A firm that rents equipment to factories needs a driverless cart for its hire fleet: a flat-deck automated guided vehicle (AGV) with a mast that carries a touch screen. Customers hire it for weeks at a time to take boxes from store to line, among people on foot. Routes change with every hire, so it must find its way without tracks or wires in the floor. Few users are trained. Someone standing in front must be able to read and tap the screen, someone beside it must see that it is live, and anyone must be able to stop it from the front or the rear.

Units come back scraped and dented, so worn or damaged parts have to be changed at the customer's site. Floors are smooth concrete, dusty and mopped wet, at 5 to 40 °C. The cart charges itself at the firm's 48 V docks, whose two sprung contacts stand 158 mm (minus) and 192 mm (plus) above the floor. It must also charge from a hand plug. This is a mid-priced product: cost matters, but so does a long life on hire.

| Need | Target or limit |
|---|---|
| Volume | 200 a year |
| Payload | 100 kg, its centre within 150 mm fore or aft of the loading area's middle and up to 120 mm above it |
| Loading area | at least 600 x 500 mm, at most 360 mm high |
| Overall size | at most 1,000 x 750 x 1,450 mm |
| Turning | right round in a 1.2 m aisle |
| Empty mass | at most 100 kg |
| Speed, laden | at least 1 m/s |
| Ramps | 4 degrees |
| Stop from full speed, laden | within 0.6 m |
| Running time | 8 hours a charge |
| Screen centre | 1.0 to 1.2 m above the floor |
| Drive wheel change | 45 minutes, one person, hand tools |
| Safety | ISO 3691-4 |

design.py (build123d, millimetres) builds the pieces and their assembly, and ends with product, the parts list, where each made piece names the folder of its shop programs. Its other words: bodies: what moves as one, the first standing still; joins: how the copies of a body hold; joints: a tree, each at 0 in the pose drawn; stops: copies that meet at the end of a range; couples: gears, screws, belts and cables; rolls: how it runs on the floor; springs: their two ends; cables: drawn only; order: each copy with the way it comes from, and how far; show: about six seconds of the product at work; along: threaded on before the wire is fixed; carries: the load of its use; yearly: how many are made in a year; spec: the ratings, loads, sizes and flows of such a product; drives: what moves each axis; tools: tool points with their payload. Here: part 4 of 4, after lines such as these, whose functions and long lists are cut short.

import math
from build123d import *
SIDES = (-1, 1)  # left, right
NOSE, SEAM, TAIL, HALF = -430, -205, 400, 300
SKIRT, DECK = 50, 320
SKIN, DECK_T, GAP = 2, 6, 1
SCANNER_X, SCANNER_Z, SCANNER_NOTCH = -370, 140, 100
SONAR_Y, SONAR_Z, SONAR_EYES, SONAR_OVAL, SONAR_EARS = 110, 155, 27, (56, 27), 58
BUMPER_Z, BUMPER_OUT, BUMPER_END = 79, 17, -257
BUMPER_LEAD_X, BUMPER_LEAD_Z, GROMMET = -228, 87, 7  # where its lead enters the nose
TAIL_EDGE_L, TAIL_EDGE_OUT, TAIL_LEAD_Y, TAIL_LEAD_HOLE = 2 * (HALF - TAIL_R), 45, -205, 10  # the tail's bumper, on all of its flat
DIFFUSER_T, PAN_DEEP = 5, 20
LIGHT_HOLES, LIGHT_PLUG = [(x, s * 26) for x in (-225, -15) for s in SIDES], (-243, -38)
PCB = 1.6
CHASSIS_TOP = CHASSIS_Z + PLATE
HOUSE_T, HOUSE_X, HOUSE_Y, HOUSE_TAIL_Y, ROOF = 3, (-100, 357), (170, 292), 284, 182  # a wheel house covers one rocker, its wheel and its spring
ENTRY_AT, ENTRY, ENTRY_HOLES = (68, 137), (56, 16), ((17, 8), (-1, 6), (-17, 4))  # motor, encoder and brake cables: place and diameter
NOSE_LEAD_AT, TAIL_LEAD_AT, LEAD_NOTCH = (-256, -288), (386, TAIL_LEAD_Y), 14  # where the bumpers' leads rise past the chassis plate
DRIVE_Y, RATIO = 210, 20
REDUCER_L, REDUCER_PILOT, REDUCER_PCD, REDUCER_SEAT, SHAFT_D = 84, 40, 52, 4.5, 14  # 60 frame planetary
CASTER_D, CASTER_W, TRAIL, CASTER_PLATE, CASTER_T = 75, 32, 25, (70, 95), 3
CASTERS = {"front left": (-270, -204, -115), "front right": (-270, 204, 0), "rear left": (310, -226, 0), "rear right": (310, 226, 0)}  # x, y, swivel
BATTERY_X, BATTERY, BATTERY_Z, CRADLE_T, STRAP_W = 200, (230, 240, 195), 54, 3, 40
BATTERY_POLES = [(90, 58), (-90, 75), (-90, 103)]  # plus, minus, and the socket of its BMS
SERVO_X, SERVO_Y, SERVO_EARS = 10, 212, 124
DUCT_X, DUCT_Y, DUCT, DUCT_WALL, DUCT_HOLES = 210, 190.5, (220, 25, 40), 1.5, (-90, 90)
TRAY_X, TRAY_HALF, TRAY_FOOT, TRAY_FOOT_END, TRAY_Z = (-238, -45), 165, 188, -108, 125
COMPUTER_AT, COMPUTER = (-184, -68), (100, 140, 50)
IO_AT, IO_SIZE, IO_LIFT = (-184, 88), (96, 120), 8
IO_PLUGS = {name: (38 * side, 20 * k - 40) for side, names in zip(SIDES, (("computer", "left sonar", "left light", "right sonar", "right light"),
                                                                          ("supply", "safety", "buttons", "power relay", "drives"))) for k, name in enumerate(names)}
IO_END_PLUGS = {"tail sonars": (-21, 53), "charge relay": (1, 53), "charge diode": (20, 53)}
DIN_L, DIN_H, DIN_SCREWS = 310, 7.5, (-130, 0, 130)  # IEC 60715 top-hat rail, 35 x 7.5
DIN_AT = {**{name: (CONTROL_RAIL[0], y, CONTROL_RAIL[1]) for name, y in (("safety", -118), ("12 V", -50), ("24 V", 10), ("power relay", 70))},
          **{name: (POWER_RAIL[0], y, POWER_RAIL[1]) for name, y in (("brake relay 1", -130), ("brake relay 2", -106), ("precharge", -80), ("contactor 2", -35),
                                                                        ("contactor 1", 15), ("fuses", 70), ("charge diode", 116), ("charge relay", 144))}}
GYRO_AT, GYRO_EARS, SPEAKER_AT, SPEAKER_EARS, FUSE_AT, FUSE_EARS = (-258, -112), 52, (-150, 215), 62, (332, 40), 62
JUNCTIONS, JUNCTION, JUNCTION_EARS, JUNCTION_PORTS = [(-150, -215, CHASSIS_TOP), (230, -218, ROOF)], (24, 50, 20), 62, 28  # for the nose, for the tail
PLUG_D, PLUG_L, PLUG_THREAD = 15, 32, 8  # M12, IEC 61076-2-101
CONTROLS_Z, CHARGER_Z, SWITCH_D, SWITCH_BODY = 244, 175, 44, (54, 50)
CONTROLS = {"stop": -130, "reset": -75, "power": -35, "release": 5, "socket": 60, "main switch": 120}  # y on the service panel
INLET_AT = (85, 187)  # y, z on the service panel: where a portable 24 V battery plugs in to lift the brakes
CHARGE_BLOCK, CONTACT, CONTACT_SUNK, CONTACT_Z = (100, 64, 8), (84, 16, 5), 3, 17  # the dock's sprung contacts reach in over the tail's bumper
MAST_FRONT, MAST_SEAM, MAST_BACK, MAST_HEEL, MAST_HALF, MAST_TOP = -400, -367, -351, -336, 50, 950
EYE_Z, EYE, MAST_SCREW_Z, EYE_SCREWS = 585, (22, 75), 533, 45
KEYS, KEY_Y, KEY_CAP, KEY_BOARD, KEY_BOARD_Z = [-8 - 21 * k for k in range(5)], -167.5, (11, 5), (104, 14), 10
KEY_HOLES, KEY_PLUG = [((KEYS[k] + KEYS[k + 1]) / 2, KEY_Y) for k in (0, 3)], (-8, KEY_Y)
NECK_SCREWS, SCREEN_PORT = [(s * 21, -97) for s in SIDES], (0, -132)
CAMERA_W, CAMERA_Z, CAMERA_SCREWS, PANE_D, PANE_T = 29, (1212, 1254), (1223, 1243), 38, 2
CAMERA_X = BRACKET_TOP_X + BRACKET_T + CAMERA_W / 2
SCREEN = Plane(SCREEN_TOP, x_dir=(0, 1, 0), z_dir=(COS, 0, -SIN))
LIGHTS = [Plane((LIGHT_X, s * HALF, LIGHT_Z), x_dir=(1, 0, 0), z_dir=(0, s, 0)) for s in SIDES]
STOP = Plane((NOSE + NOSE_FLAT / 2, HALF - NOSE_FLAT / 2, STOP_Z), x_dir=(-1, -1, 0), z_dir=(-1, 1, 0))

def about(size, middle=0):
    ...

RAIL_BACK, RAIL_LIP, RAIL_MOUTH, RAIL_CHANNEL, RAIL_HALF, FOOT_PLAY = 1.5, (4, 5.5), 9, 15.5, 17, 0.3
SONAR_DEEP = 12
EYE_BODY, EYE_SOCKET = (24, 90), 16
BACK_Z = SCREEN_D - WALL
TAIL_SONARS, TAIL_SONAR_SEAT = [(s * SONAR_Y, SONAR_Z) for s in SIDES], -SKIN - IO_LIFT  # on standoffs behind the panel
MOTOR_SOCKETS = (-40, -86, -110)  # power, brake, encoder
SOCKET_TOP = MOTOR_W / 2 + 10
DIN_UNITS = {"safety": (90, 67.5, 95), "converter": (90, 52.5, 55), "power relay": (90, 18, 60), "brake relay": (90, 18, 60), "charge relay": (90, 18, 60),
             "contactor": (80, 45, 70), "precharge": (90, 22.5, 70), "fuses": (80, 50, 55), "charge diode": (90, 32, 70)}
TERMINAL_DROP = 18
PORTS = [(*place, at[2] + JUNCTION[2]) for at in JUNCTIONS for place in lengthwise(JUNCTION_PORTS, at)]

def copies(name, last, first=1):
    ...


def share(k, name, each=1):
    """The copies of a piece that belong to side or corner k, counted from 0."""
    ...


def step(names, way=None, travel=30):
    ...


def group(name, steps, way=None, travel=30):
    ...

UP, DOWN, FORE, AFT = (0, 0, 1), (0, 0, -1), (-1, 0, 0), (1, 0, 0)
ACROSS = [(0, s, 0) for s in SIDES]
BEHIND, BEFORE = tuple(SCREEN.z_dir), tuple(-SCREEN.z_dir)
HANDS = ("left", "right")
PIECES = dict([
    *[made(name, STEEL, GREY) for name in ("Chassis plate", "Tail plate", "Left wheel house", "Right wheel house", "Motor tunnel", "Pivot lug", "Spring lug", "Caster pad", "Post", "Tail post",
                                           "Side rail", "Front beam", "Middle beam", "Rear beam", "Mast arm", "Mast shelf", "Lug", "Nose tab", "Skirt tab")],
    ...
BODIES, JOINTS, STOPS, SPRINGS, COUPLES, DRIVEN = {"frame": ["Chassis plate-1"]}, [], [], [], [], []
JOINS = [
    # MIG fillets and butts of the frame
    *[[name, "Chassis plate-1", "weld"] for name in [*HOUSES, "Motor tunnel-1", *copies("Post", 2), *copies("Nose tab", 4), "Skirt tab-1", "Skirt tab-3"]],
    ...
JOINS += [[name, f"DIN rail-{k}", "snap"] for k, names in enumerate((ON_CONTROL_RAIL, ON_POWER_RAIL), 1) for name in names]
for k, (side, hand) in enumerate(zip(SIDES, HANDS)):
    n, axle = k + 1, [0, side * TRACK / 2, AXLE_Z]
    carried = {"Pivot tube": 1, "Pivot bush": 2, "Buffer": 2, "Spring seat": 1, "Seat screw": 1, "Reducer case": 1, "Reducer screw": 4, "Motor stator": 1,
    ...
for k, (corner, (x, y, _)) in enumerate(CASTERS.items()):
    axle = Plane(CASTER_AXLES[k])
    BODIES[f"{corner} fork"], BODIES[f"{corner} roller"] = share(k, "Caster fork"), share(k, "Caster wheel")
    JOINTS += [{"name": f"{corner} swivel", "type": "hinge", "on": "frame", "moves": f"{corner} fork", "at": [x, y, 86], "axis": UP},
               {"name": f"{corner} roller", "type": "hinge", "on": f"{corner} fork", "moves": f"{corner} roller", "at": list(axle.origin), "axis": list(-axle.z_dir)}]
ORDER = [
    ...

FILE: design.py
    *group("panel", [step("Service panel-1"), step("Control pan-1", FORE), step(copies("Bracket nut", 7, 5), UP), step(copies("Panel nut", 6), FORE),
                     step(copies("Standoff", 8, 5), AFT), step(copies("Sonar", 4, 3), FORE), step(copies("Board screw", 8, 5), FORE),
                     step(copies("Push button", 2) + ["Stop button-2", "Release switch-1", "Main switch-1", "Charge socket-1", "Release inlet-1"], AFT),
                     step(copies("Button contacts", 2) + ["Stop contacts-2", "Release contacts-1", "Switch contacts-1", "Socket shell-1", "Inlet shell-1"], FORE, 40),
                     step("Charge block-1", AFT), step(copies("Charge screw", 2) + copies("Charge contact", 2), AFT), step(copies("Contact screw", 4) + copies("Contact stud", 2), AFT),
                     step(copies("Contact nut", 4) + copies("Stud nut", 2), FORE), step(copies("Stud nut", 4, 3), FORE)], AFT, 90),
    step(copies("Bracket screw", 7), DOWN),
    step("Battery-1", UP, 280), step(copies("Foam pad", 2), UP), step("Battery strap-1", UP, 230), step(copies("Strap screw", 2), UP),
    *group("mast", [step("Mast foot-1"), step("Mast core-1", UP), step(copies("Cover pad", 2), AFT), step("Screen bracket-1", FORE, 60),
                    *[step(f"Bracket rib-{k + 1}", ACROSS[k]) for k in (0, 1)], step("Rivet nut-10", FORE),
                    step("Depth camera-1", FORE, 50), step(copies("Camera screw", 2), AFT), step("Head camera-1", AFT), step(copies("Camera screw", 4, 3), FORE)], UP, 50),
    step(copies("Mast bolt", 4), UP),
    *group("nose", [step("Lower nose-1"), step("Slot floor-1", UP, 60), step(copies("Slot wall", 2), UP, 60),
                    *group("brow", [step("Upper nose-1"), step("Slot roof-1", DOWN), step("Nose rim-1", UP)], UP),
                    step("Bumper rail-1", FORE, 200), *[step(f"Bumper nut-{k + 1}", ACROSS[1 - k]) for k in (0, 1)], {"put": ["Bumper edge-1"], "along": "Bumper rail-1"}, step("Grommet-1", ACROSS[0]),
                    *[step(f"{HANDS[k].title()} bumper end-1", ACROSS[k]) for k in (0, 1)], *[step(f"Bumper screw-{k + 1}", ACROSS[k], 40) for k in (0, 1)],
                    step(copies("Sonar holder", 2), AFT), step(copies("Sonar", 2), AFT), step(copies("Sonar screw", 4), AFT),
                    step("Stop button-1", tuple(STOP.z_dir)), step("Stop contacts-1", tuple(-STOP.z_dir), 40)], FORE, 250),
    step(copies("Nose screw", 2), FORE), *[step(f"Nose screw-{k + 3}", ACROSS[k]) for k in (0, 1)],
    *group("body", [step("Body wrap-1"), step("Body rim-1", UP), step("Tail rail-1", AFT), step("Grommet-2", FORE), step("Tail edge-1", ACROSS[0], TAIL_EDGE_L),
                    *[s for k in (0, 1) for s in group(f"{HANDS[k]} rail stop", [step(f"Rail stop-{k + 1}"), step(f"Edge nut-{k + 1}", AFT)], ACROSS[k])], step(copies("Edge screw", 2), FORE),
                    *[s for k in (0, 1) for s in group(f"{HANDS[k]} light", [step(f"Light pan-{k + 1}"), step(f"Diffuser-{k + 1}", ACROSS[k]), step(f"Light board-{k + 1}", ACROSS[1 - k]),
                                                                            step(share(k, "Light screw", 4), ACROSS[1 - k])], ACROSS[1 - k])]], AFT, 640),
    *[step(share(k, "Skirt screw", 4), ACROSS[k]) for k in (0, 1)], step(copies("Skirt screw", 12, 9), AFT), step(copies("Lead plug", 4), UP),
    {"put": ["Mast collar-1"], "path": [[0, 0, 10], [140, 0, 0]]}, step(copies("Collar screw", 2), UP),
    *group("front shell", [step("Mast front-1"), step("Mast brow-1", FORE)], FORE, 60), step("Shell screw-1", FORE),
    *group("back shell", [step("Mast back-1"), step("Mast heel-1", AFT)], AFT, 50), step(copies("Mast screw", 2), AFT),
    *group("screen", [step("Bezel-1"), step("Display-1", BEHIND), step(copies("Foam pad", 6, 3), BEHIND),
                      *group("keys", [step("Key board-1"), step(copies("Key", 5), BEFORE)], BEHIND), step(copies("Key screw", 2), BEHIND),
                      step("Chin-1", tuple(-SCREEN.y_dir)), *group("back", [step("Screen back-1"), step(copies("Screen nut", 4), BEFORE)], BEHIND), step(copies("Back screw", 6), BEHIND)], BEFORE),
    step(copies("Screen screw", 4), BEHIND),
    *group("neck", [step("Neck-1"), *[step(f"Antenna-{k + 1}", BEFORE, 60) for k in (0, 1)]], AFT, 120), step(copies("Neck screw", 2), BEHIND, 80),
    *group("head", [step("Head-1"), step("Pane-1", UP)], UP, 140), step(copies("Head screw", 4), AFT, 50),
    {"put": ["Deck-1"], "path": [[0, 0, 10], [140, 0, 0]]}, step(copies("Deck screw", 7) + ["Lug screw-1"], UP),
]


# ---------------------------------------------------------------- cables

def lead(d, colour, *corners, start="frame"):
    """A cable along straight runs between corners, which it rounds at 3.3 diameters; its first bend moves with the body start, and it goes on in the frame."""
    points = [Vector(c) for c in corners]
    ways = [(b - a).normalized() for a, b in zip(points, points[1:])]
    through = [(points[0], ways[0])]
    for corner, u, v in zip(points[1:], ways, ways[1:]):
        half, r = math.radians(u.get_angle(v)) / 2, 3.3 * d
        through += [(corner - u * r * math.tan(half), u), (corner + (v - u).normalized() * r * (1 / math.cos(half) - 1), (u + v).normalized()), (corner + v * r * math.tan(half), v)]
    through.append((points[-1], ways[-1]))
    return {"d": d, "finish": f"{colour} rubber",
            "through": [[start if k < 3 else "frame", [round(c, 2) for c in p], [round(c, 3) for c in way]] for k, (p, way) in enumerate(through)]}


def over(a, z, b, via=()):
    """The corners above a and b at a height, and the way down into b."""
    return *[(p[0], p[1], z) for p in (a, *via, b)], b


def arch(d, colour, a, z, b, via=()):
    """Up from one socket to a height, across, and down into another."""
    return lead(d, colour, a, *over(a, z, b, via))


def ducted(x_in, y, z, x_out, top, b, via=()):
    """Forward through a duct, out between its lips, and over to a socket."""
    return (x_in, y, z), (x_out, y, z), *over((x_out, y), top, b, via)


def terminal(unit, end, dy=0, dx=0):
    """On a rail unit: its front step (-1), its top (0) or its rear step (1)."""
    (x, y, z), (long, _, high) = DIN_AT[unit], DIN_UNITS["converter" if unit.endswith("V") else unit.rstrip(" 12")]
    return x + end * (long / 2 - 10) + dx, y + dy, z + DIN_H + high - TERMINAL_DROP * abs(end)


def plug(name, dx=0):
    x, y = (IO_PLUGS | IO_END_PLUGS)[name]
    return IO_AT[0] + x + dx, IO_AT[1] + y, TRAY_Z + IO_LIFT + PCB


def port(y, x, z=149):
    """The last run into the computer's front."""
    return (x, y, z), (COMPUTER_AT[0] - COMPUTER[0] / 2 - 3, y, z)


def servo_plug(side, dx, row):
    return SERVO_X + dx, side * (SERVO_Y + 22 * row), ROOF + 38


BRAKE_LANE = (55, 100, 81)  # x, outer end, z: beside the encoder's cable, and clear of the tail plate's edge with the buffer squeezed


def motor_cable(side, socket, entry, z, colour, top, b, via=(), lane=None):
    """Back from a motor's socket, along the motor, where it flexes with the rocker, up through the cable entry and over to a socket."""
    (along, d), x, y = ENTRY_HOLES[entry], ENTRY_AT[0], side * (DRIVE_Y - REDUCER_L + MOTOR_SOCKETS[socket])
    rise = (x, side * (ENTRY_AT[1] + along), z)
    run = [(lane[0], at, lane[2]) for at in (y, side * lane[1])] if lane else [(x, y, z)]
    return lead(d, colour, (SOCKET_TOP, *run[0][1:]), *run, rise, *over(rise, top, b, via), start=f"{HANDS[side > 0]} rocker")


def pole(k):
    return BATTERY_X + BATTERY_POLES[k][0], BATTERY_POLES[k][1], BATTERY_Z + BATTERY[2] + 5


def on_panel(name, x, dy=0, dz=0):
    """On or behind the contacts of one of the service panel's controls."""
    return x, CONTROLS[name] + dy, CONTROLS_Z + dz


def on_junction(k):
    return *JUNCTIONS[k][:2], JUNCTIONS[k][2] + JUNCTION[2]


def on_plug(k):
    return *PORTS[k][:2], PORTS[k][2] + PLUG_L


def in_screen(x, y, z):
    return tuple(SCREEN.from_local_coords((x, y, z)))


def up_mast(x, y, z, port_y, beside):
    """From the computer over the scanner, through the mast's foot and up its core, past the depth camera."""
    return *port(port_y, -272)[::-1], (-272, port_y, z), (-335, y, z), (x, y, z), (x, y, 400), (x, beside, 490)


def light_plug(k):
    return tuple(LIGHTS[k].from_local_coords((*LIGHT_PLUG, -PAN_DEEP - PCB)))


FUSE_TOP, STUD_TIP, SONAR_BACK, SCANNER_BACK = CHASSIS_TOP + 24, TAIL - SKIN - 10, NOSE + SONAR_DEEP + 10, SCANNER_X + 54
STOP_BACK, TAIL_SONAR_X = STOP.from_local_coords((0, 0, -36)) - Vector(0, 0, 9), TAIL - SKIN + TAIL_SONAR_SEAT - 6
NEAR, FAR = DUCT_Y - 5.5, DUCT_Y + 5.5  # the two lanes of a duct
POLE_R = SWITCH_BODY[0] / 2  # the main switch's terminals
STUD_Z, STUD_SIDE = about(2 * CONTACT_Z, CHARGER_Z), STUD_TIP + 3  # the dock's minus and plus; where a second lead meets a stud

# Supply rails
#   48 V, 21 A rated and 40 A peak: battery > 40 A fuse > pole 1 of the lockable main switch > fuse block > contactors 1 and 2 in series > both servo drives
#   Precharge: contactor 1 closes, the precharge relay fills the drives through 22 ohm (2.5 A) for half a second, and then contactor 2 closes
#   Return: battery > the fuse block's minus bar > the contactors' second poles
#   On and off: fuse block > 5 A fuse > power relay > both converters. The power button bridges that relay until the I/O board holds its coil;
#     its second contact asks for a shutdown, and the board lets go once the computer has halted. Off, nothing draws on the battery
#   24 V, 2.5 A: converter > safety controller (scanner; coils of contactors, precharge and brake relays), brake relays (0.6 A),
#     and I/O board (2 A fuse: lights, power and charge relays, drives' logic)
#     With the battery dead, a portable 24 V battery feeds the same terminals through the release inlet; a diode there and one in the converter keep the two apart
#   12 V, 5 A: converter > computer > display and keys; the computer's 5 V feeds both cameras and the gyro
#   5 V and 3.3 V, 0.1 A: regulators on the I/O board > sonars, controller, CAN transceiver
#   Charging, 55 V 15 A: dock contact > pole 2 of the main switch > charge relay > charge diode, and socket > pole 3 > charge diode; then 20 A fuse > fuse block > pole 1 > battery.
#     So the main switch cuts off the battery and both chargers, and neither inlet is ever live from the battery. The I/O board closes the charge relay once the vehicle
#     stands in its dock, and opens it before it leaves; the diode's signal contacts tell it which inlet has a charger on it
#   The BMS reports charge, current and temperature on CAN, and at 10 % the vehicle shuts down
# Drivers and inputs
#   Each motor and its encoder: its own servo drive (15 A, 30 A peak), which passes the encoder's tracks and its ready contact on to the safety controller
#   Both brakes: brake relays 1 and 2 in series, each of which breaks plus and minus. Each has an output of the safety controller to itself, and its NC contact is read back
#     before every start. Nothing else feeds the brakes; they lift only while both drives are ready and the computer asks to run, or for the release switch
#   Safety controller, inputs: both stop buttons and both bumpers (plugged into the junction boxes), scanner, encoders, the drives' ready contacts, the mirror contacts of
#     contactors, brake relays and charge relay, reset button, release switch (two channels), the socket's pilot, the I/O board's request to run.
#     Outputs: the drives' stop input and safe torque off, contactors, precharge, both brake relays, the scanner's field, a signal to the I/O board
#   Scanner: its field follows the speed, and is held from a breach to standstill. A breach stops the drives on a 2 m/s2 ramp with 16 N m a wheel at most, which
#     the tyres pass at a friction of 0.6; it then takes their torque and sets the brakes. The contactors stay in, and the vehicle goes on by itself 2 s after the field is clear.
#     Laden, it stops in 0.40 m from 1.26 m/s, and in 0.39 m down a 5 degree ramp, where it runs at 1 m/s
#   Backing: only straight and on the level, at a monitored 0.15 m/s, behind the tail's sonars and bumper (ISO 3691-4). 30 ms and a 1.5 m/s2 ramp take 12 of the edge's 20 mm of overtravel.
#     On the spot it turns at 25 degrees a second, so that the tail's corners stay under 0.3 m/s, even on a cart 750 wide
#   Stop button or bumper: the drives brake, and within 0.7 s torque, brakes and both contactors drop; only the reset button, with all mirror contacts closed, ends that
#   A drive that trips, or a request to run that ends, stops the vehicle and sets both brakes. Charge relay closed, or charging plug in: no torque
#   Release switch: pressed at standstill, it bars the torque and lifts the brakes for as long as it is held, so that the vehicle can be pushed clear.
#     Either stop button, or more than 0.3 m/s, sets them again until it is pressed anew
#   Sonars, lights and power button: I/O board, on CAN with the computer, the drives and the battery
#   Display, cameras, antennas, scanner data, gyro and loudspeaker: computer. There is no fan
# Thin leads and those of the drives hold several cores. Terminal plugs, ring lugs and cable ties are not drawn
CABLES = [
    arch(6.5, "red", pole(0), 277, (FUSE_AT[0], FUSE_AT[1] - 12, FUSE_TOP)),
    lead(6.5, "red", (FUSE_AT[0], FUSE_AT[1] + 12, FUSE_TOP), (FUSE_AT[0], FUSE_AT[1] + 12, 160), on_panel("main switch", FUSE_AT[0], 0, -60), on_panel("main switch", FUSE_AT[0], 0, -POLE_R)),
    lead(6.5, "red", on_panel("main switch", 360, POLE_R), (360, FAR, CONTROLS_Z), *ducted(360, FAR, 191, 132, 282, terminal("fuses", 1, 14))),
    arch(6.5, "black", pole(1), 277, terminal("fuses", 1, -10)),
    arch(6.5, "red", terminal("fuses", -1, -12), 217, terminal("contactor 1", -1, -2)),
    arch(6.5, "black", terminal("fuses", -1, -2), 227, terminal("contactor 1", -1, -12)),
    arch(6.5, "red", terminal("contactor 1", 1, -5), 217, terminal("contactor 2", 1)),
    arch(6.5, "black", terminal("contactor 1", 1, 5), 227, terminal("contactor 2", 1, -10)),
    *[arch(4, "grey", terminal("contactor 2", end, -19), 211, terminal("precharge", end, -4)) for end in SIDES],
    *[arch(8, "orange", terminal("contactor 2", -1, 6 * s, -4), 255, servo_plug(s, -32, -1)) for s in SIDES],
    *[motor_cable(s, 0, 0, 74, "orange", 250, servo_plug(s, 10, -1)) for s in SIDES],
    *[motor_cable(s, 2, 1, 82, "green", 261, servo_plug(s, 10, 0)) for s in SIDES],
    motor_cable(-1, 1, 2, 90, "grey", 206, terminal("brake relay 2", 1, 5, -4), lane=BRAKE_LANE),
    motor_cable(1, 1, 2, 90, "grey", 238, terminal("brake relay 2", 0, 4, 18), [(62, 60), (62, -60)], lane=BRAKE_LANE),
    arch(4, "grey", terminal("24 V", 1, -10), 242, terminal("brake relay 1", -1, 4, -6), [(-40, -60)]),

    arch(4, "grey", terminal("brake relay 1", -1, -4, 5), 198, terminal("brake relay 2", -1, 4, 5)),
    arch(5, "grey", terminal("fuses", 0, 5, -10), 239, terminal("power relay", 1, 5)),
    arch(5, "grey", terminal("power relay", -1, -4), 208, terminal("24 V", 0, 15, -15)),
    arch(5, "grey", terminal("24 V", 0, -10), 206, terminal("12 V", 0)),
    lead(5, "grey", terminal("12 V", -1), (*terminal("12 V", -1)[:2], 200), (-262, -100, 200), *port(-100, -262)),
    arch(4, "grey", terminal("24 V", -1, 10), 200, plug("supply")),
    lead(4, "grey", (TAIL - SKIN - 34, INLET_AT[0], 182), (322, INLET_AT[0], 182), *over((322, INLET_AT[0]), 281, terminal("24 V", 1))),
    arch(4, "grey", terminal("24 V", -1, -10), 228, terminal("safety", -1, 26)),
    arch(4, "grey", plug("power relay"), 196, terminal("power relay", -1, 5)),

    lead(5, "red", (STUD_TIP, 0, STUD_Z[1]), (358, 0, STUD_Z[1]), (358, CONTROLS["main switch"], STUD_Z[1]), on_panel("main switch", 358, 0, -POLE_R)),
    lead(5, "red", on_panel("main switch", 334, POLE_R), (334, NEAR, CONTROLS_Z), *ducted(334, NEAR, 208, 150, 271, terminal("charge relay", 1))),
    arch(5, "red", terminal("charge relay", -1, 5), 212, terminal("charge diode", -1, -1)),
    lead(5, "red", on_panel("socket", 346, 15), on_panel("main switch", 346, -POLE_R)),
    lead(5, "red", on_panel("main switch", 346, POLE_R), (346, FAR, CONTROLS_Z), *ducted(346, FAR, 205, 170, 264, terminal("charge diode", 1, -8), [(110, 135)])),
    lead(5, "black", on_panel("socket", 366, 0, -15), (366, CONTROLS["socket"], 134), (STUD_SIDE, 0, 134), (STUD_SIDE, 0, STUD_Z[0] - 2.5)),
    lead(5, "black", (STUD_TIP, 0, STUD_Z[0]), (346, 0, STUD_Z[0]), (346, 60, 197), *ducted(346, NEAR, 197, 115, 243, terminal("charge diode", 1, 10))),
    arch(6, "grey", terminal("charge diode", -1, -10), 233, terminal("fuses", 0, 10, 10)),
    arch(3, "grey", terminal("charge diode", 0, 8), 229, plug("charge diode")),
    arch(3, "grey", terminal("charge relay", 0, 0, -12), 236, plug("charge relay")),
    arch(4, "purple", pole(2), 276, servo_plug(1, 40, 1), [(90, 200)]),

    lead(4, "yellow", STOP_BACK, STOP_BACK - STOP.z_dir * 118, *over((-245, JUNCTIONS[0][1]), STOP_BACK.Z, on_plug(1))),
    lead(3, "yellow", (BUMPER_END, -HALF - 11, BUMPER_LEAD_Z), (BUMPER_LEAD_X, -HALF - 11, BUMPER_LEAD_Z), (BUMPER_LEAD_X, -284, BUMPER_LEAD_Z), (*NOSE_LEAD_AT, BUMPER_LEAD_Z),
         *over(NOSE_LEAD_AT, 195, on_plug(0), [(NOSE_LEAD_AT[0], JUNCTIONS[0][1])])),
    arch(4, "yellow", on_junction(0), 228, terminal("safety", -1, -26)),
    lead(3, "yellow", (TAIL + RAIL_LIP[1] + GAP, TAIL_LEAD_Y, BUMPER_Z), (*TAIL_LEAD_AT, BUMPER_Z), *over(TAIL_LEAD_AT, 267, on_plug(2))),
    lead(4, "yellow", on_panel("stop", 352, -15), *over((352, JUNCTIONS[1][1]), 249, on_plug(3))),
    lead(4, "yellow", on_junction(1), *over(JUNCTIONS[1], 253, (200, -DUCT_Y, 215))[:-1], *ducted(200, -DUCT_Y, 215, 170, 284, terminal("safety", 1, -14))),
    arch(3, "yellow", on_panel("socket", 360, 0, 15), 274, on_panel("release", 360, 0, 15)),
    arch(4, "yellow", on_panel("release", 348, 0, 15), 274, on_panel("reset", 348, 0, 15)),
    lead(4, "yellow", on_panel("reset", 346, 0, -15), (346, CONTROLS["reset"], 207), *ducted(346, -NEAR, 207, 150, 279, terminal("safety", 1, -4))),
    lead(5, "yellow", (SCANNER_BACK, 16, SCANNER_Z + 40), (-295, 16, SCANNER_Z + 40), *over((-295, 16), 240, terminal("safety", -1), [(-240, 16)])),
    arch(5, "yellow", terminal("safety", 1, -26), 245, servo_plug(-1, -40, 1)),
    arch(5, "yellow", terminal("safety", 0, 0, 15), 269, servo_plug(1, -40, 1), [(-70, 170)]),
    arch(4, "yellow", terminal("safety", 1, 26), 234, terminal("precharge", 0)),
    arch(4, "yellow", terminal("precharge", 0, 0, 12), 227, terminal("contactor 2", 0, 0, 12)),
    arch(4, "yellow", terminal("contactor 2", 0), 227, terminal("contactor 1", 0)),
    arch(3, "yellow", terminal("contactor 1", 0, 10, 18), 243, terminal("charge relay", 0, 0, 12)),
    *[arch(3, "yellow", terminal("safety", 1, dy, 6), 226, terminal(f"brake relay {k}", 0)) for k, dy in ((1, -20), (2, 12))],
    arch(4, "yellow", terminal("safety", -1, 14), 248, plug("safety")),

    lead(4, "purple", plug("computer"), (*plug("computer")[:2], 190), (-258, -88, 190), *port(-88, -258)),
    arch(5, "purple", plug("drives"), 247, servo_plug(1, -40, 0)),
    arch(5, "purple", servo_plug(1, 25, 1), 269, servo_plug(-1, 25, 1), [(-5, 190), (-5, -190)]),
    lead(4, "grey", on_panel("power", 354, 0, -15), (354, CONTROLS["power"], 207), *ducted(354, -FAR, 207, 150, 274, terminal("power relay", 0), [(78, -100)])),
    lead(4, "grey", on_panel("power", 364, 0, -15), (364, CONTROLS["power"], 196), *ducted(364, -FAR, 196, 130, 247, plug("buttons"), [(78, -125), (76, -75)])),
    lead(4, "grey", (SONAR_BACK, -SONAR_Y, SONAR_Z), (-306, -SONAR_Y, SONAR_Z), (-306, -SONAR_Y, 205), (-306, plug("left sonar")[1], 205), (*plug("left sonar")[:2], 205), plug("left sonar")),
    lead(4, "grey", (SONAR_BACK, plug("right sonar")[1], SONAR_Z), (*plug("right sonar")[:2], SONAR_Z), plug("right sonar")),
    arch(4, "grey", (TAIL_SONAR_X, SONAR_Y, SONAR_Z - 9), 128, (TAIL_SONAR_X, -SONAR_Y, SONAR_Z - 9)),
    lead(4, "grey", (TAIL_SONAR_X, -SONAR_Y - 22, SONAR_Z), (TAIL_SONAR_X, -NEAR, SONAR_Z), *ducted(TAIL_SONAR_X, -NEAR, 191, 112, 263, plug("tail sonars"), [(78, -60)])),
    lead(4, "blue", light_plug(0), (light_plug(0)[0], -195, light_plug(0)[2]), (plug("left light")[0], -150, 216), (*plug("left light")[:2], 216), plug("left light")),
    lead(4, "blue", light_plug(1), (light_plug(1)[0], 215, light_plug(1)[2]), (*plug("right light")[:2], 255), plug("right light")),
    lead(5, "green", (SCANNER_BACK, -16, SCANNER_Z + 40), (-292, -16, SCANNER_Z + 40), *port(-76, -292, 152)),
    lead(4, "grey", (GYRO_AT[0] - 8, GYRO_AT[1], CHASSIS_TOP + 18), *port(GYRO_AT[1], GYRO_AT[0] - 8)),
    lead(3, "grey", (*SPEAKER_AT, CHASSIS_TOP + 24), (*SPEAKER_AT, 142), (-262, 176, 142), (-262, 24, 142), (-252, -6, 142), (COMPUTER_AT[0] - COMPUTER[0] / 2 - 3, -8, 142)),

    lead(7, "black", *up_mast(-382, -7, 269, -58, -19.5), (-382, -19.5, 955), in_screen(0, -180, 58), in_screen(*SCREEN_PORT, 58), in_screen(*SCREEN_PORT, BACK_Z - 1)),
    lead(5, "black", *up_mast(MAST_FRONT + SKIN + EYE_SOCKET, 0, 269, -34, 0)[:-2], (MAST_FRONT + SKIN + EYE_SOCKET, 0, EYE_Z - EYE_BODY[1] / 2)),
    lead(5, "black", *up_mast(-382, 7.5, 269, -12, 19.5), (-382, 19.5, 955), in_screen(9, -150, 62), in_screen(9, -60, 62), (CAMERA_X, 0, 1160), (CAMERA_X, 0, CAMERA_Z[0])),
    *[lead(2, "black", *up_mast(-371, 4 * s, 277, -34 + 11 * s, 19.5 * s), (-371, 19.5 * s, 960), in_screen(45 * s, -175, 62), in_screen(45 * s, -152, 62)) for s in SIDES],
    *[lead(0.9, colour, in_screen(x, KEY_Y, KEY_BOARD_Z + PCB), in_screen(x, KEY_Y, 18), in_screen(x, SCREEN_PORT[1] - 12, 18))
      for x, colour in ((KEY_PLUG[0] - 1, "red"), (KEY_PLUG[0], "white"), (KEY_PLUG[0] + 1, "black"))],
]

RUN = 600
ROLLED = round(math.degrees(2 * RUN / CASTER_D))

product = {
    "name": "FR1200 factory AGV with screen mast",
    "yearly": 200,
    "pieces": PIECES,
    "bodies": BODIES,
    "joins": JOINS,
    "joints": JOINTS,
    "stops": STOPS,
    "springs": SPRINGS,
    "couples": COUPLES,
    "drives": DRIVEN,
    "tools": [{"on": "Deck-1", "at": [0, 0, DECK], "payload_kg": 100}],
    "rolls": {"along": FORE, "wheels": [[f"{hand} wheel", f"Tyre-{k + 1}"] for k, hand in enumerate(HANDS)]
              + [[f"{corner} roller", f"Caster wheel-{k + 1}"] for k, corner in enumerate(CASTERS) if k]},
    "cables": CABLES,
    "order": ORDER,
    "carries": [{"on": ["Deck-1"], "newtons": 1000}],
    "show": [{"light": True, "seconds": 0.5},
             {"move": {"roll": RUN, "front left swivel": -CASTERS["front left"][2], "front left roller": -ROLLED}, "seconds": 2.8},
             {"move": {"roll": 0, "front left roller": 0, **{f"{corner} swivel": 180 - c[2] for corner, c in CASTERS.items()}}, "seconds": 2.8}],
    "spec": {"size": [892, 648, 1290], "grams": 80000,
             "volts": 48, "run_hours": 8},
}
